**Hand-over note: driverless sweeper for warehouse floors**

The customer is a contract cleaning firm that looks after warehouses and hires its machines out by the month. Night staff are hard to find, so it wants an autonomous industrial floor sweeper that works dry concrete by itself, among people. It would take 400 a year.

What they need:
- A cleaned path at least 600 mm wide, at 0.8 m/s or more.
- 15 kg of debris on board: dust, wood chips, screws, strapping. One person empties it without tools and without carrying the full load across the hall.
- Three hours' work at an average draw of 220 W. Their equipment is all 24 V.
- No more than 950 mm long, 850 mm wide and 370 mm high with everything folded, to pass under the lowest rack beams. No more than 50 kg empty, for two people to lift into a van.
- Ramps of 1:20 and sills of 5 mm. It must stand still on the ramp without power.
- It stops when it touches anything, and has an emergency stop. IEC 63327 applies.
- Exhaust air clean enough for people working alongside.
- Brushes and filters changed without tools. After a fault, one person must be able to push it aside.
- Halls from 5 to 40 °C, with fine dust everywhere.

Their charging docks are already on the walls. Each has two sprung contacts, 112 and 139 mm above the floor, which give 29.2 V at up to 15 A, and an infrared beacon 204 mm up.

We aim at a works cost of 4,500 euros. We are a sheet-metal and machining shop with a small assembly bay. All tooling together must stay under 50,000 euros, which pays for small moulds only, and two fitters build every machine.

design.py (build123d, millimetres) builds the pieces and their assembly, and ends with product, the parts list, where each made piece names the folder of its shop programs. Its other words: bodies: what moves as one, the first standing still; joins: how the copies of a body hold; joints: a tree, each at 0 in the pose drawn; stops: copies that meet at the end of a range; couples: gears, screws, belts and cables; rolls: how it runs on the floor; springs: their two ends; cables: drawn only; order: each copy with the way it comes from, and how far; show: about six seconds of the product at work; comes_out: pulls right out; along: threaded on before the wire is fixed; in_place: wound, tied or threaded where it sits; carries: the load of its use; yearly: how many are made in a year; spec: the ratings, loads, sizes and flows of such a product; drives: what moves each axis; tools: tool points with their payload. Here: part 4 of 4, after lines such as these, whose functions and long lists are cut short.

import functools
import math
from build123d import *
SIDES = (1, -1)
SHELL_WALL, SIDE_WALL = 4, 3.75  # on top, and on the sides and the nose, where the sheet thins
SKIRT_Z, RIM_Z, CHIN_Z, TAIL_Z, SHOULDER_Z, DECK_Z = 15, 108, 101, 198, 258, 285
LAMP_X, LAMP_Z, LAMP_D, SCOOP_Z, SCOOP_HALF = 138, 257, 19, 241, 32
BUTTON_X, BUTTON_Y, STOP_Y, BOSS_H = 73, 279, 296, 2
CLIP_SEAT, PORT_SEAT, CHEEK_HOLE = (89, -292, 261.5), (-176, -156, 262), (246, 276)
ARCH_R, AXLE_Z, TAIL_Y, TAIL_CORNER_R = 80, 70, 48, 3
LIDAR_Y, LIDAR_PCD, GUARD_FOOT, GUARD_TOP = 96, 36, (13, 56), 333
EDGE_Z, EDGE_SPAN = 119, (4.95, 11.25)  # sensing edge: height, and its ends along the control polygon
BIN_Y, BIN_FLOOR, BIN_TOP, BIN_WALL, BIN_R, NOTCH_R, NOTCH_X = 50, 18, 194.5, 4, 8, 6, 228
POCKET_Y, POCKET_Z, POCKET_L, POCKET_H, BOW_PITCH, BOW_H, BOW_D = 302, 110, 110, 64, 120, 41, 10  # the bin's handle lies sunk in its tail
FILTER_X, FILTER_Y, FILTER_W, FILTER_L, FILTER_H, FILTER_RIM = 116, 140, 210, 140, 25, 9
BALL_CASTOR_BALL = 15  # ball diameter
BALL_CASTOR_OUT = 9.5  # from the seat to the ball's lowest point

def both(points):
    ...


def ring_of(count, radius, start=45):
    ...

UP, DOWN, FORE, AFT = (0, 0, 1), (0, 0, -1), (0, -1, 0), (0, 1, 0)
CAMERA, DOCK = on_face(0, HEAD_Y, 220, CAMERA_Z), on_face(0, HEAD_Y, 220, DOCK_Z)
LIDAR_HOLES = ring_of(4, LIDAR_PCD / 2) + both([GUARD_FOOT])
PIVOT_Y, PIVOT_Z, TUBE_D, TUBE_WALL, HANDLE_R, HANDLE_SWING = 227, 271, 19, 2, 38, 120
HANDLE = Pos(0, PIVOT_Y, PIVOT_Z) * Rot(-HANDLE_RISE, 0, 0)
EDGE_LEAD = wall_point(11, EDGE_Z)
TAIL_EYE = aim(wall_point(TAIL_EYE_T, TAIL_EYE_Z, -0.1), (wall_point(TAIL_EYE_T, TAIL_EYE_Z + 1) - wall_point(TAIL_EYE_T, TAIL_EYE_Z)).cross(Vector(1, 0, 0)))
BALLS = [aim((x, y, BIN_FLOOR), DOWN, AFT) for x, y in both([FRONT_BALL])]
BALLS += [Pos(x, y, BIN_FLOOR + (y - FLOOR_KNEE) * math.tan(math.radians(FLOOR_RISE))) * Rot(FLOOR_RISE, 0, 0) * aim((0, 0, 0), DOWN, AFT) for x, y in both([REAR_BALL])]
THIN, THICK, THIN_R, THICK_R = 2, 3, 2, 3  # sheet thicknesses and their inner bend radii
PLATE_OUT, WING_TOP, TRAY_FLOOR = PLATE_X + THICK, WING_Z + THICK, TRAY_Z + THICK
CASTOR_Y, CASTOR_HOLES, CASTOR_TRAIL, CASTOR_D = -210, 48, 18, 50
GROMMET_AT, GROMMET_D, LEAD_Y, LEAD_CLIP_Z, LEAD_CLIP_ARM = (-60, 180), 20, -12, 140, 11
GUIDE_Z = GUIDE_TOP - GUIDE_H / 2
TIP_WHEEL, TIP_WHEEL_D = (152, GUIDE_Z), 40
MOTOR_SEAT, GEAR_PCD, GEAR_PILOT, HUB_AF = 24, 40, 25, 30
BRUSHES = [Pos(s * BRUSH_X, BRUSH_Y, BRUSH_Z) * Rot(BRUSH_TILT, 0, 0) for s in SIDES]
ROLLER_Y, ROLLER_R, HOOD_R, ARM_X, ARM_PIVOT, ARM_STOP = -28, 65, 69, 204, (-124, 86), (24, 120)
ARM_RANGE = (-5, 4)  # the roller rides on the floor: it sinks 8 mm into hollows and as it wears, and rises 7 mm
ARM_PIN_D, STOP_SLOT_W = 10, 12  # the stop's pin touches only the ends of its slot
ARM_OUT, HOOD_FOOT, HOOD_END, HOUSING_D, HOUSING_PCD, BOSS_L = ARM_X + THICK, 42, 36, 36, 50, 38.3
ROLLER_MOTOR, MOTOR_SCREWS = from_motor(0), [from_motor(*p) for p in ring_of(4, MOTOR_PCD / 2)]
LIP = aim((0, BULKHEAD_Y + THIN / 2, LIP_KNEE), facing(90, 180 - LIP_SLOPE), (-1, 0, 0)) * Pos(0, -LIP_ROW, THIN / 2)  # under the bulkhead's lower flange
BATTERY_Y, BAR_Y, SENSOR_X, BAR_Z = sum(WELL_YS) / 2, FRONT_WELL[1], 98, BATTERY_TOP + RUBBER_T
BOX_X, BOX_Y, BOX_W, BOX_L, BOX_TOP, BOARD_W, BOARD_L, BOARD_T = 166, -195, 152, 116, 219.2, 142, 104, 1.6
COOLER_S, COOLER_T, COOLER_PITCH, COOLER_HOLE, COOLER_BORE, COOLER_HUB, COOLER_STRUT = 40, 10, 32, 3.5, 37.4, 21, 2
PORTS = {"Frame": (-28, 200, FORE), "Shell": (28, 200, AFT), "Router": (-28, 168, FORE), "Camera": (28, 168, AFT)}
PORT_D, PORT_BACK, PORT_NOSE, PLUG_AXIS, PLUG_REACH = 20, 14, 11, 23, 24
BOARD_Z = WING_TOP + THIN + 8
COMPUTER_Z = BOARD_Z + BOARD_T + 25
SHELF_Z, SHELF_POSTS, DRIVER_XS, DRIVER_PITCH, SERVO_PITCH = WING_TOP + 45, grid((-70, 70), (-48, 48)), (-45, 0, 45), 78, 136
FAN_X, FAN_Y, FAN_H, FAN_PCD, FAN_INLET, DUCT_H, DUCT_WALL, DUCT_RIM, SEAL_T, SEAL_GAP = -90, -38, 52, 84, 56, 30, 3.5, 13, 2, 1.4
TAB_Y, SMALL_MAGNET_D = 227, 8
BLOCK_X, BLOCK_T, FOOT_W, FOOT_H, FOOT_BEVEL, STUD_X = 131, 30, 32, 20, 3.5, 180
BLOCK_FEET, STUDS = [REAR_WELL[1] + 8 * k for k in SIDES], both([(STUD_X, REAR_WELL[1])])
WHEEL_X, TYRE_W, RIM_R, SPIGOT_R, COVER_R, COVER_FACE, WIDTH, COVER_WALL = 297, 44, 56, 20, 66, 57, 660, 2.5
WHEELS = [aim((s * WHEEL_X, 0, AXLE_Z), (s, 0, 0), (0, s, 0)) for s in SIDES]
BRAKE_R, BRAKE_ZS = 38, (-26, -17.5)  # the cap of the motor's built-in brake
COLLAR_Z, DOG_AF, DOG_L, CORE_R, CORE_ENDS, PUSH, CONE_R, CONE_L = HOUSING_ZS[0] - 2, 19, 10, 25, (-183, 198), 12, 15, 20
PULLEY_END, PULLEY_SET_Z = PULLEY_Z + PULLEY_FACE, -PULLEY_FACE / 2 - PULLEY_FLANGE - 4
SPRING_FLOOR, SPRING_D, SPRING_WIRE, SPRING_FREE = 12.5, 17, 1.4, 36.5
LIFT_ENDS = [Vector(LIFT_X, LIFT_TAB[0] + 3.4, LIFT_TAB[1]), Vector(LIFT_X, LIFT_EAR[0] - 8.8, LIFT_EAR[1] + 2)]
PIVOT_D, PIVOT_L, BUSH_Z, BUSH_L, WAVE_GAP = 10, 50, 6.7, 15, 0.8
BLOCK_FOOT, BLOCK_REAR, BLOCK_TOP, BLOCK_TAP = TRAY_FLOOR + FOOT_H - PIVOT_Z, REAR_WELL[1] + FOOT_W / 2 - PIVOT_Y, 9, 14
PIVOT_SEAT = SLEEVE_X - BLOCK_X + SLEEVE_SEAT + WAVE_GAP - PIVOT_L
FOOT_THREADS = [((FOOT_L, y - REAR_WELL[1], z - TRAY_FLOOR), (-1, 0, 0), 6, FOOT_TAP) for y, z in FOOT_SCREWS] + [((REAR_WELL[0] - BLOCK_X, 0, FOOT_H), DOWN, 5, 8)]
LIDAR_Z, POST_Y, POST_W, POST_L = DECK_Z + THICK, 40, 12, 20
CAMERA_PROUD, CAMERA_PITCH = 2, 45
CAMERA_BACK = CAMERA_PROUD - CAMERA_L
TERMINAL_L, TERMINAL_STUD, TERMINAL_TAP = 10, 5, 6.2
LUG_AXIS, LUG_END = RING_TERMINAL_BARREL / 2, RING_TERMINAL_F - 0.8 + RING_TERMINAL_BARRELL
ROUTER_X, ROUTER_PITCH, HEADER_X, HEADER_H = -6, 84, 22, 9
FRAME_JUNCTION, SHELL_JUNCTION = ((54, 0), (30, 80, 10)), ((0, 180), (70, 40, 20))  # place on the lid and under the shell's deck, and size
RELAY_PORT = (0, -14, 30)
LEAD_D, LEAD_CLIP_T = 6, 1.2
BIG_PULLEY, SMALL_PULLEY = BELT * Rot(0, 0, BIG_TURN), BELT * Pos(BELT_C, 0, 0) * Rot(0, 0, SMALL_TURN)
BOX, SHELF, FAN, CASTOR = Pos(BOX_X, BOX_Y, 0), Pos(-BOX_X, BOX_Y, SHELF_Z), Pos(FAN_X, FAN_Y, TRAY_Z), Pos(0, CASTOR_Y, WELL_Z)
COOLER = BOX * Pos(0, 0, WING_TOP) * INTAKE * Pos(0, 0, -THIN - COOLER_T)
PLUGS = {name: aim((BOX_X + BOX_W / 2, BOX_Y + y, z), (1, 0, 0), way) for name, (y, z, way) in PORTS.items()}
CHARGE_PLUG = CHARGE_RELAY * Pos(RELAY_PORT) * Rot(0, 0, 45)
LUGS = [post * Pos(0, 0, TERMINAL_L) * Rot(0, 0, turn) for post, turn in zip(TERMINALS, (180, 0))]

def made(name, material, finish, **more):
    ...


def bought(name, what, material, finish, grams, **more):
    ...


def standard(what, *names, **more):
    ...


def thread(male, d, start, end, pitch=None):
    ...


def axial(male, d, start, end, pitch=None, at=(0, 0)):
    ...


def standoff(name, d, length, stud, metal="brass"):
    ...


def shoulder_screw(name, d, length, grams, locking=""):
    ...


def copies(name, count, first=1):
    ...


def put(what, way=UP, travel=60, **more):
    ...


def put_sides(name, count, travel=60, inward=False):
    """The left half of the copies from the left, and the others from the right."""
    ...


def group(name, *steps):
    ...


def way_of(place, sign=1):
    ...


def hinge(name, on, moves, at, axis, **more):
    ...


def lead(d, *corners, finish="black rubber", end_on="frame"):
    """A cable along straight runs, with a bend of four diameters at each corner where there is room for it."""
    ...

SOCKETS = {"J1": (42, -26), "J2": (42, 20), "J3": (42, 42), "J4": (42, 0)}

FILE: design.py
PORT_X, HEADER_TOP, JUNCTION_X, JUNCTION_TOP = BOX_X + BOX_W / 2 - PORT_BACK, COMPUTER_Z + BOARD_T + HEADER_H, BOX_X + FRAME_JUNCTION[0][0], BOX_TOP + THIN + FRAME_JUNCTION[1][2]
SHELL_FRONT, SHELL_REAR = (SHELL_JUNCTION[0][1] - k * SHELL_JUNCTION[1][1] / 2 for k in SIDES)
LOOM_Z = DECK_Z - SHELL_WALL - 13


def from_board(socket, height, *corners, d=6):
    x, y = BOX_X + SOCKETS[socket][0], BOX_Y + SOCKETS[socket][1]
    return lead(d, (x, y, BOARD_Z + BOARD_T), (x, y, height), *corners)


def from_computer(y, *corners):
    return lead(4, (BOX_X + HEADER_X, y, HEADER_TOP), (BOX_X + HEADER_X, y, corners[0][2]), *corners, finish="grey rubber")


def from_plug(place, d, run, *corners, **more):
    return lead(d, *[(place * Pos(PLUG_REACH + k, 0, PLUG_AXIS)).position for k in (0, run)], *corners, **more)


def from_frame(y, height, *corners, d=3, **more):
    """A branch of the frame's loom. None keeps the junction's x or y."""
    return lead(d, (JUNCTION_X, y, JUNCTION_TOP), (JUNCTION_X, y, height), *[(JUNCTION_X if a is None else a, y if b is None else b, c) for a, b, c in corners], **more)


def from_shell(x, *corners, d=3, **more):
    """A branch of the shell's loom; it runs forward in bonded tie mounts under the crown."""
    return lead(d, (x, SHELL_FRONT, LOOM_Z), (x, -60, LOOM_Z - 7), *corners, **more)


def service_loop(k):
    """The slack of the three cables to the shell lies on the filter housing, so that the shell lifts 300 mm with them plugged in."""
    return (90, -70 + 10 * k, 244), (-90 + 10 * k, -30 + 10 * k, 244), (-90 + 10 * k, 100 - 10 * k, 244), (-30 + 8 * k, 115 - 4 * k, LOOM_Z), (-30 + 8 * k, SHELL_FRONT, LOOM_Z)


def to_lug(place):
    end, bend = ((place * Pos(LUG_END + k, 0, LUG_AXIS)).position for k in (0, 36))
    return (bend.X, -262, 250), (bend.X, -334, 246), (bend.X, -334, bend.Z), bend, end


def to_wheel(s, *corners):
    x = s * (PLATE_OUT + LEAD_CLIP_T + LEAD_D / 2)
    return lead(LEAD_D, *corners, (x, LEAD_Y, 178), (x, LEAD_Y, AXLE_Z + 34), (s * (WHEEL_X + BRAKE_ZS[0]), LEAD_Y, AXLE_Z + 29))


def pressed(name, *sheets):
    """Clinch nuts, copy by copy, and the sheet that holds each."""
    return [[f"{name}-{k}", f"{sheet}-1", "press"] for k, sheet in enumerate(sheets, 1)]


STEEL, FRAME_PAINT, ORANGE, BLACK, ALLOY = "mild steel S235", "#1b1c1e paint", "#f58220", "black plastic", "aluminium 6061-T6"
SHEET_ALLOY, SHAFT_STEEL, RUBBER = "aluminium 5052-H32", "stainless steel 303", "rubber EPDM"
GUARD_STEEL, CLAW_STEEL, CLAW_ALLOY = "structural steel S355", "alloy steel 42CrMo4", "aluminium 7075-T6"
HUB_MOTOR = "brushless hub servo motor 140 mm, 24 V 150 W, 4 N m rated, 12 N m peak, spring-applied brake 4 N m 24 V 8 W, 4096-count encoder, sealed bearings"
GEARMOTOR = "brushless planetary gear motor 52 mm, 24 V 40 W, 25:1, 120 rpm, 2.5 N m, Hall sensors, lip seal"
BELT_MOTOR = "brushless motor 57 mm, 24 V 100 W, 3000 rpm, 0.32 N m, Hall sensors"
BLOWER = "brushless suction motor with centrifugal fan, 24 V 200 W, 16000 rpm, built-in driver"
AXIAL_FAN = "axial fan 40 x 40 x 10 with a brushless motor, 12 V 1 W, 6000 rpm, 11 m3/h, ball bearings"
SWIVEL = "low swivel castor with a 50 mm rubber wheel and a 60 mm square plate, 40 kg"
DEPTH_CAMERA, FRONT_LAMP = "stereo depth camera 90 x 25 x 25, USB 3, 5 V 3 W", "sealed LED marker lamp 19 mm, white, 12 V 1 W"
STOP_BUTTON, START_BUTTON = "emergency stop button 16 mm, 23 mm head, twist release, 2 NC", "domed stainless push button for a 22 mm hole, momentary, 24 V 2 A"
DOCK_SENSOR, SERVICE_PORT = "infrared dock receiver M12, 5 V", "sealed USB service socket M12 with rubber flap"
BALL_CASTOR, RING_LUG = "ball castor 15, flange 46 with 3 screws, steel ball, 50 kg", "crimp ring terminal M4, yellow, 4-6 mm2"
BEARING = "sealed ball bearing 6001-2RS, 12 x 28 x 8"
ROLLER_BRUSH = "nylon roller brush 134 x 380, chevron rows, hexagon 19 drive"
HANDS = ("left", "right")
POLES = {"Frame": "24 poles of 5 A, key A", "Shell": "24 poles of 5 A, key B", "Router": "8 poles, shielded", "Camera": "USB 3, shielded", "Charge": "2 poles of 25 A"}
BRUSH_AXIS, FRONT_WAY, LIP_WAY = way_of(BRUSHES[0]), way_of(CAMERA), way_of(LIP)
BEHIND, BELOW, LEFT, RIGHT = way_of(CAMERA, -1), way_of(BRUSHES[0], -1), (1, 0, 0), (-1, 0, 0)

product = {
    "name": "Autonomous industrial floor sweeper",
    "yearly": 400,
    "pieces": {
        **made("Shell", "ABS", ORANGE + " plastic"), **made("Bin", "HDPE", "#4c545a plastic"), **made("Filter housing", "ABS", BLACK),
        **{k: v for name in ("Left side plate", "Right side plate", "Left wing", "Right wing", "Battery well", "Bulkhead", "Belt guard", "Belt cover", "Upper deck", "Drive arm", "Idler arm", "Debris panel", "Arm boss")
           for k, v in made(name, STEEL, FRAME_PAINT).items()},
        **{k: v for name in ("Battery bar", "Long clamp strip", "Short clamp strip", "Brush plate", "Striker") for k, v in made(name, STEEL, "zinc steel").items()},
        **{k: v for name, steel in (("Lidar base", GUARD_STEEL), ("Guard post", STEEL), ("Guard roof", GUARD_STEEL), ("Handle", GUARD_STEEL), ("Pivot sleeve", CLAW_STEEL))
           for k, v in made(name, steel, "#202224 paint").items()},
        **{k: v for name in ("Left side panel", "Right side panel") for k, v in made(name, STEEL, ORANGE + " paint").items()},
        **{k: v for name in ("Control box", "Control lid", "Driver shelf", "Camera bracket", "Guide plate") for k, v in made(name, SHEET_ALLOY, "aluminium").items()},
        **{k: v for name in ("Brush hub", "Bearing housing") for k, v in made(name, ALLOY, "aluminium").items()},
        **{k: v for name in ("Pickup lip", "Front skirt", "Side skirt", "Grip", "Bar pad") for k, v in made(name, RUBBER, "black rubber").items()},
        **{k: v for name in ("Inlet gasket", "Filter gasket", "Housing gasket", "Battery pad", "Side pad", "Lid gasket", "Vent filter", "Cooler filter") for k, v in made(name, "foam", "dark grey foam").items()},
        **made("Roller shaft", SHAFT_STEEL, "stainless steel"), **made("Idler spindle", SHAFT_STEEL, "stainless steel"), **made("Bin peg", SHAFT_STEEL, "stainless steel"),
        **made("Pivot claw", CLAW_STEEL, "blackened steel"), **made("Lift spring", "stainless steel 304", "stainless steel"),
        **made("Axle clamp", ALLOY, "aluminium"), **made("Idler spring", "stainless steel 304", "stainless steel"),
        **made("Block foot", ALLOY, "aluminium", threads=[thread(False, d, at, Vector(at) + Vector(way) * depth) for at, way, d, depth in FOOT_THREADS]),
        **{k: v for hand, s in zip(("Left", "Right"), SIDES) for k, v in made(f"{hand} pivot block", CLAW_ALLOY, "black anodised aluminium", threads=[axial(False, 8, 0, PIVOT_SEAT)] + [
            thread(False, 6, (s * (y - PIVOT_Y), BLOCK_FOOT, BLOCK_T / 2), (s * (y - PIVOT_Y), BLOCK_FOOT + BLOCK_TAP, BLOCK_T / 2)) for y in BLOCK_FEET]).items()},
        **made("Bin guide", "acetal (POM)", BLACK), **made("Idler cone", "acetal (POM)", BLACK), **made("Contact holder", "ABS", BLACK),
        **made("Wheel cover", "ABS", "#3f464b plastic"), **made("Brush disc", "PA6", "#2a2c2e plastic"), **made("Charging contact", "brass C360", "nickel"),
        **made("Control board", "FR4", "green plastic"),
        **bought("Hub stator", HUB_MOTOR, "steel", "steel", 1500), **bought("Hub rotor", HUB_MOTOR, "aluminium", "black paint", 950), **bought("Tyre", HUB_MOTOR, "rubber", "black rubber", 290),
        **bought("Brush gearmotor", GEARMOTOR, "steel", "black paint", 950, threads=[axial(False, 5, 0, 10, at=p) for p in ring_of(4, GEAR_PCD / 2)]),
        **bought("Gearmotor shaft", GEARMOTOR, "steel", "steel", 50),
        **bought("Roller motor", BELT_MOTOR, "steel", "black paint", 640, threads=[axial(False, 4, 0, -8, at=(y - ROLLER_MOTOR[0], z - ROLLER_MOTOR[1])) for y, z in MOTOR_SCREWS]),
        **bought("Roller motor rotor", BELT_MOTOR, "steel", "steel", 250),
        **bought("Fan case", BLOWER, "aluminium", "dark grey paint", 560, threads=[axial(False, 4, 0, -7, at=p) for p in ring_of(4, FAN_PCD / 2)]), **bought("Impeller", BLOWER, "aluminium", "aluminium", 70),
        **bought("Castor plate", SWIVEL, "zinc steel", "zinc steel", 86), **bought("Castor fork", SWIVEL, "zinc steel", "zinc steel", 93), **bought("Castor wheel", SWIVEL, "rubber", "grey rubber", 33),
        **bought("Anti-tip wheel", "nylon wheel 40 x 16, plain bore 8", "PA6", BLACK, 22),
        **bought("Bin castor", BALL_CASTOR, "zinc steel", "zinc steel", 47.4), **bought("Castor ball", BALL_CASTOR, "bearing steel", "chrome", 13.8),
        **bought("Bin handle", "bow handle 10 mm, 120 between M5 threads, 41 high", "aluminium", "black anodised aluminium", 34, threads=[axial(False, 5, 0, 12, at=p) for p in both([(BOW_PITCH / 2, 0)])]),
        **bought("Bin magnet", "neodymium pot magnet 12 x 4.5, M5 stud, 40 N", "steel", "zinc steel", 5, threads=[axial(True, 5, 0, -10)]),
        **bought("Side bristles", "nylon bristle tuft ring for a 330 mm side brush", "PA6", "#141414 plastic", 260, flexible=True),
        **bought("Roller core", ROLLER_BRUSH, "PP", BLACK, 290), **bought("Roller bristles", ROLLER_BRUSH, "PA6", "#1c1c1c plastic", 140, flexible=True),
        **bought("Roller pulley", "timing pulley HTD 5M, 48 teeth, 9 mm belt, bore 12, keyway", "aluminium 6061", "aluminium", 96),
        **bought("Motor pulley", "flanged timing pulley HTD 5M, 14 teeth, for a 9 mm belt, bore 8, with hub and set screw", "aluminium 6061", "aluminium", 15, threads=[thread(False, 4, (4, 0, PULLEY_SET_Z), (8, 0, PULLEY_SET_Z))]),
        **bought("Belt", "timing belt round-tooth 5 mm, 9 wide, endless, 375 long, 75 teeth", "rubber", "black rubber", 12, flexible=True),
        **bought("Pulley key", "round-ended parallel key 4 x 4 x 10 to DIN 6885", "steel C45", "steel", 1.1),
        **bought("Filter", "pleated HEPA panel filter 210 x 140 x 25 in a flanged ABS frame with a tab", "ABS", "white plastic", 170),
        **bought("Filter sensor", "reed proximity sensor M6 x 0.5, normally open, 8 mm range", "stainless steel", "stainless steel", 9, threads=[axial(True, 6, 0, -THICK, 0.5)]),
        **bought("Battery", "LiFePO4 battery pack 24 V 30 Ah with protection board and thermistor", "ABS", "#1f4e8c plastic", 6300),
        **bought("Computer", "industrial single-board computer 102 x 102 with heat sink and upright latching headers, 12 V 15 W", "aluminium", "dark grey paint", 290),
        **bought("Cooler frame", AXIAL_FAN, "PBT", BLACK, 9.9), **bought("Cooler rotor", AXIAL_FAN, "PBT", BLACK, 6.8),
        **bought("Router", "industrial 4G and Wi-Fi router, 12 V 3 W", "aluminium", "light grey paint", 120),
        **bought("Wheel driver", "dual hub servo driver, CAN, enable input, 24 V, 2 x 15 A, 30 A peak", "aluminium", "black paint", 430),
        **bought("Brush driver", "brushless motor driver, RS-485, enable input, 24 V 8 A, 15 A peak", "aluminium", "black paint", 85),
        **bought("Contactor", "DC contactor 24 V coil, 50 A", "PA6", BLACK, 180), **bought("Fuse box", "fuse and distribution box 32 V, 40 A main fuse, six fused branches and a negative bus", "PA6", "#b02a20 plastic", 140),
        **bought("Charge relay", "two-pole power relay 24 V coil, 30 A, with a 20 A blade fuse and a keyed socket", "PA6", BLACK, 55, threads=[axial(True, PORT_D, RELAY_PORT[2] + 3, RELAY_PORT[2] + PORT_NOSE, 1, RELAY_PORT[:2])]),
        **{k: v for name in PORTS for k, v in bought(f"{name} socket", f"sealed circular panel socket M20, {POLES[name]}", "PA6", BLACK, 12,
                                                     threads=[axial(True, PORT_D, 0, -PORT_BACK, 1), axial(True, PORT_D, 3, PORT_NOSE, 1)]).items()},
        **{k: v for name, poles in POLES.items() for k, v in bought(f"{name} plug", f"sealed circular angled plug M20, {poles}", "PA6", BLACK, 18, threads=[axial(False, PORT_D, 4, PORT_NOSE, 1)]).items()},
        **bought("Socket nut", "panel nut M20 x 1", "brass", "nickel", 5, threads=[axial(False, PORT_D, 0, 4, 1)]),
        **bought("Frame junction", "potted splice box 80 x 30 x 10, self-adhesive", "PA6", BLACK, 30), **bought("Shell junction", "potted splice box 70 x 40 x 20, self-adhesive", "PA6", BLACK, 65),
        **bought("Ring lug", RING_LUG, "copper, tinned", "tin", 1.48), **bought("Lug sleeve", RING_LUG, "pvc", "yellow plastic", 0.19),
        **bought("Terminal washer", "spring lock washer M4, DIN 127 B", "spring steel", "zinc steel", 0.2),
        **bought("Handle sensor", "flange-mount Hall sensor, 3 mT, open collector, 12 V", "PBT", "#e8b400 plastic", 6),
        **bought("Lidar", "2D lidar 49 mm, 25 m, Ethernet, 12 V 2 W", "PC", "#0c0c0e plastic", 110, threads=[axial(False, 3, 0, 6, at=p) for p in LIDAR_HOLES[:4]]),
        **bought("Camera", DEPTH_CAMERA, "aluminium", "#d4d6d8 paint", 68, threads=[axial(False, 3, CAMERA_BACK, CAMERA_BACK + 5, at=p) for p in both([(CAMERA_PITCH / 2, 0)])]),
        **bought("Camera glass", DEPTH_CAMERA, "glass", "#101114 plastic", 7),
        **bought("Lamp", FRONT_LAMP, "PC", BLACK, 9), **bought("Lamp lens", FRONT_LAMP, "PC", "white plastic", 1),
        **bought("Tail sensor", "sealed time-of-flight distance sensor in a 12 mm barrel, 27 degree field, 4 m, serial, 5 V", "PC", "#303032 plastic", 8),
        **bought("Dock sensor", DOCK_SENSOR, "PC", "#303032 plastic", 8, threads=[axial(True, 12, 0, -26, 1)]), **bought("Dock sensor nut", "panel nut M12 x 1", "brass", "nickel", 4, threads=[axial(False, 12, 0, 4, 1)]),
        **bought("Stop button", STOP_BUTTON, "zinc", "chrome", 20, threads=[axial(True, 16, 0, -16, 1)]), **bought("Stop button head", STOP_BUTTON, "PA6", "#d8382c plastic", 6),
        **bought("Stop button nut", "panel nut M16 x 1", "brass", "nickel", 3, threads=[axial(False, 16, 0, 3, 1)]),
        **bought("Start button", START_BUTTON, "stainless steel", "chrome", 30, threads=[axial(True, 22, 0, -18, 1)]),
        **bought("Start button nut", "panel nut M22 x 1", "brass", "nickel", 4, threads=[axial(False, 22, 0, 3, 1)]),
        **bought("Service port", SERVICE_PORT, "PA6", "#262626 plastic", 8, threads=[axial(True, 12, 0, -18, 1)]),
        **bought("Service port nut", "slim panel nut M12 x 1", "brass", "nickel", 2, threads=[axial(False, 12, 0, 4, 1)]),
        **{k: v for hand in ("Left", "Right") for k, v in {
            **bought(f"{hand} edge carrier", "self-adhesive carrier profile 22 x 2 for a sensing edge", "TPE", ORANGE + " plastic", 14),
            **bought(f"{hand} sensing edge", "rubber safety sensing edge 14 x 4.5, 8k2 end resistor", "rubber", "#2b2e30 rubber", 22)}.items()},
        **bought("Handle clip", "nylon snap clip for 19 mm tube", "PA6", BLACK, 1.2, flexible=True),
        **bought("Arm bush", "flanged plain bush 10 x 12 x 7, flange 18, plastic", "filled pa6 with solid lubricant", "dark grey plastic", 0.6),
        **bought("Handle bush", "friction bush 10 x 12 x 15, a sprung steel tolerance ring that slips at 7 N m", "spring steel", "steel", 3.6),
        **bought("Grommet", "rubber grommet for a 20 mm hole, 20 x 15, 3 mm panel", "rubber", "black rubber", 2.2, flexible=True),
        **bought("Lead clip", "nylon P-clip 6 mm, 10 wide, M4, black", "PA6", BLACK, 0.65, flexible=True),
        **bought("Rivet", "blind rivet 4 x 10, dome, aluminium, grip 5 to 6.5", "aluminium AlMg3.5", "aluminium", 0.38, set=True),
        **bought("Castor rivet", "blind rivet 3.2 x 10, dome, aluminium, grip 5 to 7", "aluminium AlMg3.5", "aluminium", 0.24, set=True),
        **shoulder_screw("Anti-tip axle", 8, 20, 15), **shoulder_screw("Arm screw", ARM_PIN_D, 10, 20),
        # The pivot screws take the friction bushes' torque both ways. They are tightened to 12 N m over that friction, all that their seats bear,
        # and locked by adhesive on the thread; a hexagon key undoes them, and they go back with medium-strength threadlocker
        **shoulder_screw("Pivot screw", PIVOT_D, PIVOT_L, 45, ", thread pre-coated with locking adhesive to DIN 267-27"),
        **standoff("Rear standoff", 5, 10, 6), **standoff("Side standoff", 5, 35, 8), **standoff("Front standoff", 5, 8, 6), **standoff("Battery post", 6, BAR_Z - WING_TOP, 8, "zinc steel"),
        **standoff("Terminal post", 4, TERMINAL_L, TERMINAL_STUD),
        **standoff("Board standoff", 3, 8, 6), **standoff("Computer standoff", 3, 25, 6), **standoff("Lid standoff", 3, 45, 6), **standoff("Shelf standoff", 3, SHELF_Z - WING_TOP, 6),
        # Every machine screw that has no lock nut, spring washer or adhesive carries a nylon locking patch
        **standard("ISO7380 M3x6", "Board screw", "Lid screw", "Small unit screw", "Camera screw", "Shelf screw", "Cover screw", "Lead clip screw"),
        **standard("ISO7380 M3x8", "Contact screw", "Guard screw", "Duct screw"), **standard("ISO7380 M3x12", "Lidar screw"), **standard("ISO7380 M3x16", "Cooler screw"),
        **standard("ISO7380 M4x8", "Lip screw", "Front skirt screw", "Unit screw", "Motor screw", "Fan screw", "Terminal screw"), **standard("ISO7380 M4x10", "Side skirt screw", "Housing screw"), **standard("ISO7380 M4x12", "Clip screw"),
        **standard("ISO7380 M5x8", "Castor screw"), **standard("ISO7380 M5x10", "Gearmotor screw", "Deck screw"),
        **bought("Shell screw", "flanged button head screw M5 x 10, ISO 7380-2, A2", "stainless steel", "stainless steel", 2.6, threads=[axial(True, 5, 0, -10)]),
        **standard("ISO7380 M5x12", "Peg screw"), **standard("ISO7380 M5x16", "Guide screw", "Clamp screw", "Bin handle screw"),
        **standard("ISO7380 M6x12", "Bar screw"), **standard("ISO7380 M6x20", "Foot screw"), **standard("ISO4762 M6x25", "Block screw"), **standard("STUD M6x35", "Foot stud"), **standard("ISO4762 M6x35", "Pinch screw"),
        **standard("ISO4026 M8x16", "Axle set screw"), **standard("ISO4026 M5x16", "Hub set screw"), **standard("ISO4026 M4x5", "Pulley set screw"), **standard("TAPPING 3.5x9.5", "Brush screw"),
        **standard("ISO10511 M3", "Cooler nut"), **standard("ISO10511 M4", "Clip nut"), **standard("ISO7040 M5", "Guide nut", "Magnet nut"), **standard("ISO7040 M6", "Foot nut", "Anti-tip nut"), **standard("DIN6799 9", "Shaft clip"),
        **standard("CLINCH M3", "Small unit nut"), **standard("CLINCH M4", "Lip nut", "Front skirt nut", "Side skirt nut", "Housing nut", "Unit nut"),
        **standard("CLINCH M5", "Flap nut", "Castor nut", "Deck nut", "Bar nut"), **standard("CLINCH M6", "Post nut"), **standard("MAGNET 10x5", "Handle magnet"), **standard("MAGNET 8x2", "Filter magnet"),
        **bought("Wave washer", "wave spring 10.3 x 15.5, three waves, 60 N in a gap of 0.8", "spring steel", "blackened steel", 0.3),  # drawn flat
        **bought("Bin washer", "large plain washer 5.3 x 15 x 1.2", "steel", "zinc steel", 1.5), **standard("MAGNET 25x5", "Hub magnet"), **bought("Bearing outer ring", BEARING, "bearing steel", "steel", 14), **bought("Bearing inner ring", BEARING, "bearing steel", "steel", 7),
    },
    "bodies": {
        "frame": ["Left side plate-1"],
        **{f"{hand} wheel": [f"{name}-{k}" for name in ("Hub rotor", "Tyre", "Wheel cover")] for k, hand in enumerate(HANDS, 1)},
        **{f"{hand} brush": [f"{name}-{k}" for name in ("Gearmotor shaft", "Brush hub", "Hub set screw", "Hub magnet", "Brush disc", "Side bristles", "Brush plate")] + copies("Brush screw", 3 * k, 3 * k - 2)
           for k, hand in enumerate(HANDS, 1)},
        **{f"{hand} anti-tip wheel": [f"Anti-tip wheel-{k}"] for k, hand in enumerate(HANDS, 1)},
        "brush deck": ["Drive arm-1", "Idler arm-1", "Debris panel-1", "Belt guard-1", "Front skirt-1", "Long clamp strip-2", "Roller motor-1", "Belt-1", *copies("Arm boss", 4), *copies("Arm screw", 4), *copies("Side skirt", 2),
                       *copies("Short clamp strip", 2), *copies("Bearing housing", 2), *copies("Bearing outer ring", 4), *copies("Motor screw", 4),
                       *[copy for name, count in (("Front skirt", 4), ("Side skirt", 4), ("Housing", 6)) for kind in ("screw", "nut") for copy in copies(f"{name} {kind}", count)]],
        "roller": ["Roller shaft-1", "Pulley key-1", "Roller pulley-1", "Roller core-1", "Roller bristles-1", "Idler spindle-1", "Idler spring-1", *copies("Shaft clip", 3), *copies("Bearing inner ring", 4)],
        "idler cone": ["Idler cone-1"],
        "roller rotor": ["Roller motor rotor-1", "Motor pulley-1", "Pulley set screw-1"],
        "impeller": ["Impeller-1"], "cooler rotor": ["Cooler rotor-1"], "castor fork": ["Castor fork-1"], "castor wheel": ["Castor wheel-1"],
        "handle": ["Handle-1", "Grip-1", "Handle magnet-1", *copies("Pivot sleeve", 2), *copies("Handle bush", 2)],
        "bin": ["Bin-1", "Guide plate-1", *copies("Striker", 2), *copies("Rivet", 7), *copies("Bin castor", 4), *copies("Castor rivet", 12), *copies("Filter", 2), *copies("Filter magnet", 2),
                *copies("Bin peg", 2), *copies("Peg screw", 2), *copies("Bin handle", 2), *copies("Bin handle screw", 4), *copies("Bin washer", 6)],
        **{f"bin ball {k}": [f"Castor ball-{k}"] for k in range(1, 5)},
    },
    "joins": [
        # MIG stitch welds in a jig; both ends of the wings' flanges are welded over their whole height
        *[[f"{hand} {a}-1", b, "weld"] for hand in ("Left", "Right") for a, b in (("wing", "Battery well-1"), ("side plate", f"{hand} wing-1"), ("side plate", "Bulkhead-1"))],
        ["Belt guard-1", "Drive arm-1", "weld"], ["Drive arm-1", "Debris panel-1", "weld"], ["Idler arm-1", "Debris panel-1", "weld"], *[[f"Arm boss-{k}", "Drive arm-1" if k < 3 else "Idler arm-1", "weld"] for k in range(1, 5)],
        # TIG fillets
        ["Guard post-1", "Lidar base-1", "weld"], ["Guard roof-1", "Guard post-1", "weld"], *[[name, "Handle-1", "weld"] for name in copies("Pivot sleeve", 2)],
        *[[f"{a}-{k}", f"{b}-{k}", how] for k in (1, 2) for a, b, how in (("Wheel cover", "Hub rotor", "glue"), ("Filter magnet", "Filter", "glue"), ("Hub magnet", "Brush hub", "glue"), ("Side bristles", "Brush disc", "glue"), ("Brush plate", "Hub magnet", "magnet"),
                                                                          ("Handle bush", "Pivot sleeve", "press"), ("Axle clamp", "Hub stator", "clamp"))],
        *pressed("Flap nut", "Left side plate", "Right side plate"), *pressed("Castor nut", *["Battery well"] * 4), *pressed("Post nut", "Left wing", "Right wing"), *pressed("Lip nut", *["Bulkhead"] * 4),
        *pressed("Unit nut", *["Right wing"] * 6, *["Left wing"] * 2), *pressed("Deck nut", *["Upper deck"] * 8), *pressed("Bar nut", *["Battery bar"] * 2), *pressed("Front skirt nut", *["Debris panel"] * 4),
        *[join for name, count in (("Side skirt nut", 2), ("Housing nut", 3)) for join in pressed(name, *["Drive arm"] * count, *["Idler arm"] * count)],
        *pressed("Small unit nut", *["Driver shelf"] * 6, *["Control lid"] * 2), *pressed("Foot stud", *["Upper deck"] * 2),
        ["Handle magnet-1", "Handle-1", "glue"], ["Arm bush-1", "Left side plate-1", "press"], ["Arm bush-2", "Right side plate-1", "press"],
        *[[f"Bearing outer ring-{k}", f"Bearing housing-{(k + 1) // 2}", "press"] for k in range(1, 5)],
        ["Inlet gasket-1", "Bulkhead-1", "glue"], ["Filter gasket-1", "Upper deck-1", "glue"], ["Battery pad-1", "Battery well-1", "glue"], ["Grip-1", "Handle-1", "glue"],
        *[[name, "Battery well-1", "glue"] for name in copies("Side pad", 2)], *[[f"{name} filter-1", "Control box-1", "glue"] for name in ("Vent", "Cooler")], ["Bar pad-1", "Battery bar-1", "glue"],
        ["Lid gasket-1", "Control lid-1", "glue"], ["Frame junction-1", "Control lid-1", "glue"], ["Shell junction-1", "Shell-1", "glue"],
        ["Contact holder-1", "Shell-1", "glue"], ["Camera bracket-1", "Shell-1", "glue"], ["Tail sensor-1", "Shell-1", "glue"], *[[name, "Shell-1", "glue"] for name in copies("Lamp", 2)],
        *[join for hand in ("Left", "Right") for join in ([f"{hand} edge carrier-1", "Shell-1", "glue"], [f"{hand} sensing edge-1", f"{hand} edge carrier-1", "glue"])],
        *[[name, "Bin-1", "rests"] for name in copies("Filter", 2)], *[[f"Castor rivet-{k + 1}", f"Bin castor-{k // 3 + 1}", "stake"] for k in range(12)],
    ],
    "joints": [
        *[hinge(f"{hand} wheel", "frame", f"{hand} wheel", place.position, LEFT) for hand, place in zip(HANDS, WHEELS)],
        *[hinge(f"{hand} brush", "frame", f"{hand} brush", place.position, BRUSH_AXIS) for hand, place in zip(HANDS, BRUSHES)],
        hinge("brush deck", "frame", "brush deck", (0, *ARM_PIVOT), LEFT, range=list(ARM_RANGE)),  # with a new brush it reaches its lower stop only over a hollow
        hinge("main brush", "brush deck", "roller", (0, ROLLER_Y, ROLLER_R), LEFT),
        {"name": "brush release", "type": "slide", "on": "roller", "moves": "idler cone", "at": [0, ROLLER_Y, ROLLER_R], "axis": list(RIGHT), "range": [0, PUSH]},
        hinge("roller motor", "brush deck", "roller rotor", (ARM_X, *ROLLER_MOTOR), LEFT),
        hinge("fan", "frame", "impeller", FAN.position, UP),
        hinge("cooler", "frame", "cooler rotor", COOLER.position, AFT),
        hinge("handle", "frame", "handle", (0, PIVOT_Y, PIVOT_Z), RIGHT, range=[0, HANDLE_SWING], holds_by=["Handle bush-1", "Pivot screw-1"]),
        {"name": "bin", "type": "slide", "on": "frame", "moves": "bin", "at": [0, BIN_Y, GUIDE_Z], "axis": list(AFT), "range": [0, 320], "comes_out": True},  # it runs down the guides' ramps on to its castors
        hinge("castor swivel", "frame", "castor fork", CASTOR.position, UP),
        hinge("castor wheel", "castor fork", "castor wheel", (0, CASTOR_Y + CASTOR_TRAIL, CASTOR_D / 2), LEFT),
        *[hinge(f"{hand} anti-tip wheel", "frame", f"{hand} anti-tip wheel", (s * (PLATE_OUT + 10), *TIP_WHEEL), LEFT) for hand, s in zip(HANDS, SIDES)],
        *[hinge(f"bin ball {k}", "bin", f"bin ball {k}", (ball * Pos(0, 0, BALL_CASTOR_OUT - BALL_CASTOR_BALL / 2)).position, LEFT) for k, ball in enumerate(BALLS, 1)],
    ],
    "stops": [{"joint": "brush deck", "at": at, "between": ["Arm screw-2", "Left side plate-1"]} for at in ARM_RANGE] + [
        {"joint": "handle", "at": 0, "between": ["Handle-1", "Handle clip-1"]}, {"joint": "handle", "at": HANDLE_SWING, "between": ["Pivot sleeve-1", "Pivot claw-1"]},
        {"joint": "brush release", "at": 0, "between": ["Idler cone-1", "Shaft clip-3"]}, {"joint": "brush release", "at": PUSH, "between": ["Idler cone-1", "Idler spindle-1"]},
        {"joint": "bin", "at": 0, "between": ["Striker-1", "Bin magnet-1"]}],
    "couples": [{"follows": "roller motor", "drive": "main brush", "between": ["Motor pulley-1", "Roller pulley-1"], "belt": "Belt-1"}],

    "springs": [{"copy": "Idler spring-1", "from": ["roller", [-ARM_OUT - COLLAR_Z, ROLLER_Y, ROLLER_R]], "to": ["idler cone", [CORE_ENDS[0] + SPRING_FLOOR, ROLLER_Y, ROLLER_R]]},
                {"copy": "Lift spring-1", "from": ["frame", list(LIFT_ENDS[0])], "to": ["brush deck", list(LIFT_ENDS[1])]}],
    "rolls": {"along": list(FORE), "wheels": [["left wheel", "Tyre-1"], ["right wheel", "Tyre-2"], ["castor wheel", "Castor wheel-1"]]},
    "drives": [
        *[{"joint": f"{hand} wheel", "by": [f"Hub stator-{k}", f"Hub rotor-{k}"], "rated": 4, "peak": 12, "speed": 780, "brake": True} for k, hand in enumerate(HANDS, 1)],
        *[{"joint": f"{hand} brush", "by": [f"Brush gearmotor-{k}", f"Gearmotor shaft-{k}"], "rated": 2.5, "peak": 5, "speed": 720} for k, hand in enumerate(HANDS, 1)],
        {"joint": "main brush", "by": ["Roller motor-1", "Roller motor rotor-1"], "rated": 1.05, "peak": 2.3, "speed": 5200},
        {"joint": "fan", "by": ["Fan case-1", "Impeller-1"], "rated": 0.1, "peak": 0.15, "speed": 96000},
        {"joint": "cooler", "by": ["Cooler frame-1", "Cooler rotor-1"], "rated": 0.0005, "peak": 0.001, "speed": 36000},
    ],
    "tools": [{"on": "Bin-1", "at": [0, 170, 80], "payload_kg": 15}],
    "carries": [{"on": ["Bin-1"], "newtons": 150}],
    # Rails: battery 24 V 30 Ah, 40 A main fuse in the fuse box. Control 24 V, 3 A: the board, from the battery or from the dock. It makes 12 V 3 A (computer, lidar, router, lamps, sensors),
    # 5 V and 3.3 V, all switched on by the start button or the dock, and off by a long press or a low battery.
    # Switched 24 V, precharged and then closed by the contactor: wheel driver 20 A (both hub motors, with their Hall sensors and encoders), three brush drivers 8 A each
    # (side gearmotors and roller motor, with their Hall sensors), fan 10 A. Charging 29.2 V 15 A: nose contacts, charge plug, fused charge relay, battery.
    # Safe 24 V, behind the stop button's first contact: contactor coil, and both brakes (0.7 A, through the wheel driver's terminals and the motors' leads), which close without power;
    # the board frees them to drive, and while the handle is raised. The button's second contact carries the drivers' enable. A watchdog drops contactor and brakes if the controller hangs.
    # The filter sensors, in series, gate the contactor's coil: with the bin or a filter out, no drive has power.
    # Frame plug, to J1: supply, dock feed and coil of the charge relay, contactor coil and switched rail, brakes, enable, CAN (battery, wheel driver), RS-485 (brush drivers), fan speed,
    # handle sensor, filter sensors. Shell plug, to J2: stop and start buttons, lamps, dock sensor, tail sensor, sensing edges, lidar supply; to the computer: lidar and service port.
    # Router plug: J4 and the computer. Camera plug: the computer, which J3 feeds. The computer's fan header drives the cooler, 12 V 0.08 A.
    # Battery and charging leads are single cores, red and black; every other cable holds all cores of its circuit. Each loom is sleeved, and tied down every 100 mm
    # In the two junctions a loom fans out: supplies and returns are spliced there, and data cables pass through unbroken
    "cables": [
        lead(6, (-59, -303, 205), (-146, -303, 205), (-146, -303, 172), finish="red rubber"),
        lead(6, (-59, -296, 216), (-157, -296, 216), (-157, -298, 172.6)),
        *[lead(5, (-130, y, z), (-130, y, 197), (-94, y, 197), (-94, y, z + 6), finish="red rubber") for y, z in ((-322, 170.7), (-291, 173.4))],
        lead(6, (-140, -281, 156), (-140, -239, 156), finish="red rubber"),
        *[lead(4, (a, -288, 173.6), (a, -288, 194), (b, -262, 194), (b, -230, 194), finish="red rubber") for a, b in ((-156, -198), (-148, -166), (-138, -133))],
        lead(5, (-154, -320, 171), (-154, -320, 222), (-100, -260, 222), (-100, -120, 222), (-100, -120, 160), (-100, -66.3, 160), finish="red rubber"),
        to_wheel(-1, (-220, -151, 160), (-220, *GROMMET_AT), (-274, *GROMMET_AT)),
        to_wheel(1, (-190, -151, 156), (-190, -124, 156), (-190, -124, 244), (262, -124, 244), (262, -50, 208)),
        lead(5, (-211, -230, 197), (-211, -262, 197), (-200, -286, 197)),
        lead(5, (-112, -230, 197), (-112, -264, 197), (-112, -264, 245), (192, -264, 245), (192, -264, 212), (192, -286, 212)),
        lead(5, (-160, -160, 195), (-160, -131, 195), (-160, -131, 245), (95, -131, 245), (95, -131, 200), (95, *ROLLER_MOTOR), (ARM_X - 76, *ROLLER_MOTOR), end_on="brush deck"),
        lead(6, (100, -301, 162.4), (100, -301, 205), (59, -301, 205), finish="red rubber"),
        lead(6, (100, -288, 163.6), (100, -288, 215), (59, -288, 215)),
        *[lead(3, (x - 8, -210, 203), (x - 8, -210, 222), (x - 37, -210, 222), (x - 37, -210, 203)) for x in (-121, -166)],
        # Inside the control box
        from_board("J1", 200, (PORT_X, -223, 200)), from_board("J2", 200, (PORT_X, -169, 200)),
        from_board("J3", 203, (BOX_X + HEADER_X, -164, 203), (BOX_X + HEADER_X, -164, HEADER_TOP), d=3), from_board("J4", 168, (208, -220, 168), (PORT_X, -220, 168), d=3),
        from_computer(-176, (PORT_X, -163, 204)),
        *[from_computer(start, (214, start, 208), (214, end, 168), (PORT_X, end, 168)) for start, end in ((-188, -167), (-206, -226))],
        lead(2.4, *[(COOLER * Pos(0, -COOLER_S / 2 - k, COOLER_STRUT)).position for k in (0, 16)], *[(BOX_X + HEADER_X, -224, z) for z in (COOLER.position.Z, HEADER_TOP)]),
        # The frame's loom
        from_plug(PLUGS["Frame"], 8, 40, (JUNCTION_X + 4, -287, 226), (JUNCTION_X + 4, -235, 226)),
        from_plug(PLUGS["Router"], 5, 24, (240, -268, 231), (176, -268, 231), (176, -233, 231), finish="grey rubber"),
        from_frame(-230, 250, (None, -272, 250), (-140, -272, 250), (-140, -312, 230), (-140, -312, 171.5), d=4, finish="red rubber"),
        from_frame(-222, 245, (None, -256, 245), (-86, -256, 245), (-86, -306, 225), (-86, -306, 178)),
        from_frame(-214, 244, (None, -250, 244), (76, -250, 244), (76, -250, 215), (59, -250, 215)),
        from_frame(-206, 244, (210, -278, 244), (140, -272, 215), (120, -286, 190), (120, -288, 163.6)),
        from_frame(-198, 248, (SENSOR_X, None, 248), (SENSOR_X, -220, 248)),
        from_frame(-188, 244, (-76, None, 244), (-76, None, 156), (-103, None, 156), d=4),
        from_frame(-177, 244, (-125, None, 244), (-125, None, 205)),
        from_frame(-168, 244, (-76, None, 244), (-76, -112, 244), (-76, -112, 158), (-76, -64.5, 158)),
        from_frame(-160, 243, (None, -106, 243), (FILTER_X, -30, 243), (FILTER_X, TAB_Y, 243), (FILTER_X, TAB_Y, 220)),
        lead(3, (FILTER_X - 5, TAB_Y, 214), (5 - FILTER_X, TAB_Y, 214)),
        # The shell's loom
        from_plug(PLUGS["Shell"], 8, 40, (262, -70, 236), *service_loop(0)),
        from_plug(PLUGS["Camera"], 5, 60, (260, -58, 235), *service_loop(1), finish="grey rubber"),
        from_plug(CHARGE_PLUG, 8, 40, (155, -274, 246), (155, -110, 246), *service_loop(2), finish="red rubber"),
        from_shell(8, *to_lug(LUGS[1]), d=4, finish="red rubber"), from_shell(-8, *to_lug(LUGS[0]), d=4),
        from_shell(14, (38, -276, 250), (38, -322, 247), (38, -343, 240), d=4, finish="grey rubber"),
        from_shell(19, (68, -262, 250), (68, -328, 236), (68, -328, 203.3), (0, -328, 203.3), (0, -340.4, 203.3)),
        from_shell(24, (146, -180, 251), (146, -275, 250), (LAMP_X, -295, 256.4), (LAMP_X, -311, 256.4)),
        lead(3, (LAMP_X - 4, -311, 253), (LAMP_X - 4, -286, 250), (4 - LAMP_X, -286, 250), (4 - LAMP_X, -311, 253)),
        *[from_shell(s * 33, (s * 200, BOX_Y, 251), (s * 264, BOX_Y, 247), (s * 264, BOX_Y, EDGE_Z), (s * 280, EDGE_LEAD.Y, EDGE_Z), (s * EDGE_LEAD.X, EDGE_LEAD.Y, EDGE_Z)) for s in SIDES],
        from_shell(-4, (-140, PORT_SEAT[1], 249), (PORT_SEAT[0] + 6, PORT_SEAT[1], 249), finish="grey rubber"),
        lead(5, (0, SHELL_FRONT, LOOM_Z - 2), (0, LIDAR_Y, LOOM_Z - 2), (0, LIDAR_Y, LIDAR_Z), finish="grey rubber"),
        lead(3, (25, SHELL_REAR, LOOM_Z), (25, 215, LOOM_Z), (BUTTON_X, 250, 262), (BUTTON_X, BUTTON_Y - 10, 262)),
        lead(4, (0, SHELL_REAR, LOOM_Z), (0, 230, LOOM_Z), (0, 260, 260), (0, STOP_Y - 7.5, 260)),
        lead(3, (-20, SHELL_REAR, LOOM_Z), (-20, 235, LOOM_Z), *[(TAIL_EYE * Pos(0, 0, -26 - k)).position for k in (24, 0)]),
    ],
    "order": [
        {"put": ["Battery well-1"]}, put(copies("Castor nut", 4)),
        group("left wing", ["Left wing-1"], put("Post nut-1", DOWN), put(copies("Unit nut", 8, 7), BELOW)), put("@left wing", LEFT),
        group("right wing", ["Right wing-1"], put(["Post nut-2", *copies("Unit nut", 2)], DOWN), put(copies("Unit nut", 6, 3), BELOW)), put("@right wing", RIGHT),
        put("Left side plate-1", LEFT), put("Right side plate-1", RIGHT), *put_sides("Flap nut", 2, 20, inward=True),
        group("bulkhead", ["Bulkhead-1"], put(copies("Lip nut", 4), way_of(LIP, -1), 20)), put("@bulkhead", UP, 220),
        *put_sides("Axle clamp", 2), *put_sides("Clamp screw", 6, inward=True), put("Grommet-1", RIGHT),
        put(["Castor plate-1", "Castor fork-1", "Castor wheel-1"], DOWN, 90), put(copies("Castor screw", 4), DOWN, 90),
        put("Pickup lip-1", LIP_WAY), put("Long clamp strip-1", LIP_WAY), put(copies("Lip screw", 4), LIP_WAY), put("Inlet gasket-1", AFT, 230),
        *put_sides("Anti-tip wheel", 2), *put_sides("Anti-tip axle", 2), *put_sides("Anti-tip nut", 2, inward=True), put("Left side panel-1", LEFT), put("Right side panel-1", RIGHT),
        *put_sides("Bin guide", 2, inward=True), *put_sides("Guide screw", 6, inward=True), *put_sides("Guide nut", 6, 20), *put_sides("Arm bush", 2, inward=True),
        group("drive bearing", ["Bearing housing-1"], put(["Bearing outer ring-1", "Bearing inner ring-1"], RIGHT), put(["Bearing outer ring-2", "Bearing inner ring-2"], LEFT),
              put("Roller shaft-1", RIGHT), put("Pulley key-1", way_of(BIG_PULLEY * Rot(0, 90, 0)))),
        group("idler", ["Bearing housing-2"], put(["Bearing outer ring-3", "Bearing inner ring-3"], LEFT), put(["Bearing outer ring-4", "Bearing inner ring-4"], RIGHT),
              put("Idler spindle-1", LEFT), put("Shaft clip-2", AFT), put("Idler spring-1", LEFT), put("Idler cone-1", LEFT), put("Shaft clip-3", AFT)),
        group("brush deck", ["Debris panel-1"], put("Drive arm-1", LEFT), put("Idler arm-1", RIGHT), *put_sides("Arm boss", 4), put("Belt guard-1", LEFT),
              put(copies("Front skirt nut", 4), AFT), *put_sides("Side skirt nut", 4, inward=True), *put_sides("Housing nut", 6, inward=True),
              put("Front skirt-1", FORE), put("Long clamp strip-2", FORE), put(copies("Front skirt screw", 4), FORE), put(copies("Side skirt", 2), DOWN), put(copies("Short clamp strip", 2), DOWN),
              *put_sides("Side skirt screw", 4),
              put(["Roller core-1", "Roller bristles-1"], DOWN, 140), put("@drive bearing", LEFT), put("@idler", RIGHT, 80), *put_sides("Housing screw", 6),
              put(["Roller motor-1", "Roller motor rotor-1"], RIGHT), put(copies("Motor screw", 4), LEFT), put("Motor pulley-1", LEFT), put("Pulley set screw-1", way_of(SMALL_PULLEY * Rot(0, 90, 0)), 30),
              put("Roller pulley-1", LEFT), {"put": ["Shaft clip-1"], "path": [[0, -18, 0], [40, 0, 0]]}),
        put("@brush deck", UP, 240), *put_sides("Arm screw", 4), put(copies("Bin magnet", 2), AFT), put(copies("Magnet nut", 2), FORE, 30),
        {"put": ["Belt-1"], "in_place": "wound"},  # the endless belt is slipped on through the hatch, and the motor slid back
        put("Belt cover-1", LEFT), put(copies("Cover screw", 2), LEFT), *put_sides("Lead clip", 2), *put_sides("Lead clip screw", 2),
        *[put([f"{name}-{k}" for name in ("Hub stator", "Hub rotor", "Tyre")], (s, 0, 0), 90) for k, s in enumerate(SIDES, 1)],
        put(copies("Axle set screw", 2), UP, 40), put(copies("Pinch screw", 2), DOWN, 50), *put_sides("Wheel cover", 2),
        *[put([f"Brush gearmotor-{k}", f"Gearmotor shaft-{k}"], BRUSH_AXIS) for k in (1, 2)], put(copies("Gearmotor screw", 8), BELOW),
        put(copies("Brush hub", 2), BELOW), put(copies("Hub set screw", 2), LEFT, 25), put(copies("Hub magnet", 2), BELOW),
        group("upper deck", ["Upper deck-1"], *put_sides("Deck nut", 8, inward=True), put(copies("Foot stud", 2), DOWN), put(["Fan case-1", "Impeller-1"], DOWN), put(copies("Fan screw", 4)), put("Housing gasket-1"), put("Filter housing-1"), put(copies("Duct screw", 12)),
              put("Filter gasket-1", DOWN), put(copies("Filter sensor", 2))),
        put("@upper deck", UP, 100), *put_sides("Deck screw", 6), *put_sides("Side standoff", 2), put("Lift spring-1", LEFT, 40),
        *[step for k, hand in enumerate(("Left", "Right"), 1) for step in (
            group(f"pivot {k}", [f"Block foot-{k}"], put(f"{hand} pivot block-1"), put([f"Block screw-{k}", f"Block screw-{k + 2}"], DOWN)), put(f"@pivot {k}"))],
        *put_sides("Foot screw", 4), put(copies("Foot nut", 2)), put(copies("Rear standoff", 2)),
        put("Wheel driver-1"), put(["Contactor-1", "Fuse box-1", "Charge relay-1"], BRUSH_AXIS), put(copies("Unit screw", 2)), put(copies("Unit screw", 8, 3), BRUSH_AXIS),
        group("shelf", ["Driver shelf-1"], put(copies("Small unit nut", 6), DOWN)), group("lid", ["Control lid-1"], put(copies("Small unit nut", 8, 7), DOWN), put("Lid gasket-1", DOWN)),
        group("battery bar", ["Battery bar-1"], put(copies("Bar nut", 2), DOWN), put("Bar pad-1", DOWN)),
        put(copies("Shelf standoff", 4)), put("@shelf"), put(copies("Shelf screw", 4)), put(copies("Brush driver", 3)), put(copies("Small unit screw", 6)),
        group("box", ["Control box-1"], put("Vent filter-1", AFT), put("Cooler filter-1", FORE)),
        put("@box", UP, 120), put(copies("Board standoff", 6), UP, 120), put("Control board-1", UP, 120), put(copies("Board screw", 2), UP, 120), put(copies("Computer standoff", 4), UP, 120),
        put([f"{name} socket-1" for name in PORTS], LEFT), put(copies("Socket nut", 4), RIGHT, 20),  # the board is plugged now, with the box still open
        put("Computer-1"), put(["Cooler frame-1", "Cooler rotor-1"]), put(copies("Cooler screw", 4), FORE, 20), {"put": copies("Cooler nut", 4), "path": [[0, 4, 0], [0, 0, 60]]},
        put(copies("Lid standoff", 4)), put("@lid"), put(copies("Lid screw", 4)), put("Router-1"), put(copies("Small unit screw", 8, 7)), put("Frame junction-1"),
        put("Battery pad-1", UP, 180), *put_sides("Side pad", 2, 30, inward=True), put("Battery-1", UP, 180), put(copies("Battery post", 2), UP, 120), put("@battery bar"), put(copies("Bar screw", 2)), put(copies("Front standoff", 2)),
        put("Handle sensor-1"), put(copies("Small unit screw", 10, 9)),
        group("lidar guard", ["Lidar base-1"], put("Guard post-1"), put("Guard roof-1")),
        group("handle", ["Handle-1"], *put_sides("Pivot sleeve", 2), *put_sides("Handle bush", 2), put("Handle magnet-1", way_of(HANDLE, -1)),
              {"put": ["Grip-1"], "along": "Handle-1"}),  # after coating, the grip is stretched over a sleeve on compressed air
        group("shell", ["Shell-1"], put("@lidar guard"), put(copies("Guard screw", 2), DOWN), put("Lidar-1", FORE), put(copies("Lidar screw", 4), DOWN),
              put(["Stop button-1", "Stop button head-1"]), put("Stop button nut-1", DOWN), put("Start button-1"), put("Start button nut-1", DOWN), put("Service port-1"), put("Service port nut-1", DOWN),
              put(copies("Handle clip", 2)), put(copies("Clip screw", 2)), put(copies("Clip nut", 2), DOWN), *[put([f"Lamp-{k}", f"Lamp lens-{k}"], FRONT_WAY) for k in (1, 2)],
              put("Camera bracket-1", BEHIND), put("Dock sensor-1", FRONT_WAY), put("Dock sensor nut-1", BEHIND), put("Tail sensor-1", way_of(TAIL_EYE)), put(["Camera-1", "Camera glass-1"], FRONT_WAY), put(copies("Camera screw", 2), BEHIND),
              put("Contact holder-1", BEHIND), put(copies("Charging contact", 2), FRONT_WAY), put(copies("Contact screw", 4), BEHIND),
              *[put([f"{name}-{k}" for name in names], BEHIND) for k in (1, 2) for names in (["Terminal post"], ["Ring lug", "Lug sleeve"], ["Terminal washer"], ["Terminal screw"])], put("Shell junction-1", DOWN),
              *[put(f"{hand} {name}-1", (0.5 * s, -0.866, 0)) for hand, s in (("Left", 1), ("Right", -1)) for name in ("edge carrier", "sensing edge")]),
        put([f"{name} plug-1" for name in PORTS], LEFT, 30), put("Charge plug-1", BRUSH_AXIS, 30),  # with the shell held above the frame
        put("@shell", UP, 300), put(["Shell screw-1", "Shell screw-3"], LEFT), put(["Shell screw-2", "Shell screw-4"], RIGHT), put(copies("Shell screw", 8, 5)),
        *put_sides("Pivot claw", 2), put("@handle"), *put_sides("Wave washer", 2), *put_sides("Pivot screw", 2),  # all that holds the shell is undone from outside
        *[step for k in (1, 2) for step in (
            group(f"side brush {k}", [f"Brush disc-{k}"], put(f"Side bristles-{k}", BELOW), put(f"Brush plate-{k}", BELOW), put(copies("Brush screw", 3 * k, 3 * k - 2), BELOW)),
            put(f"@side brush {k}", BELOW, 120))],
        *[group(f"filter {k}", [f"Filter-{k}"], put(f"Filter magnet-{k}")) for k in (1, 2)],
        group("bin", ["Bin-1"], *[put(names, way_of(ball)) for k, ball in enumerate(BALLS, 1) for names in ([f"Bin castor-{k}", f"Castor ball-{k}"], copies("Castor rivet", 3 * k, 3 * k - 2))],
              *put_sides("Bin peg", 2), *put_sides("Bin washer", 2, inward=True), *put_sides("Peg screw", 2, inward=True),
              put("Bin handle-1", AFT), put(copies("Bin washer", 4, 3), FORE, 280), put(copies("Bin handle screw", 2), FORE, 280),
              put("Bin handle-2", FORE), *[{"put": names, "path": [[0, 40, 0], [0, 0, 60]]} for names in (copies("Bin washer", 6, 5), copies("Bin handle screw", 4, 3))],  # through the filters' seats
              {"put": ["Guide plate-1"], "path": [[0, 0, 25], [0, -90, 0]]},
              put(copies("Striker", 2), FORE), put(copies("Rivet", 7), FORE), put("@filter 1"), put("@filter 2")),
        put("@bin", AFT, 330),
    ],
    "show": [
        {"move": {"roll": 500, "left brush": -540, "right brush": 540, "main brush": 1800, "fan": 3600, "cooler": 3600}, "seconds": 3, "steady": True},
        {"move": {"handle": HANDLE_SWING}, "seconds": 1.2}, {"move": {"bin": 250}, "seconds": 1}, {"move": {"bin": 0}, "seconds": 0.8}, {"move": {"handle": 0}, "seconds": 1},
    ],
    "spec": {"size": [711, 809, GUARD_TOP], "grams": 40000, "volts": 24, "watts": 220, "run_hours": 3},
}
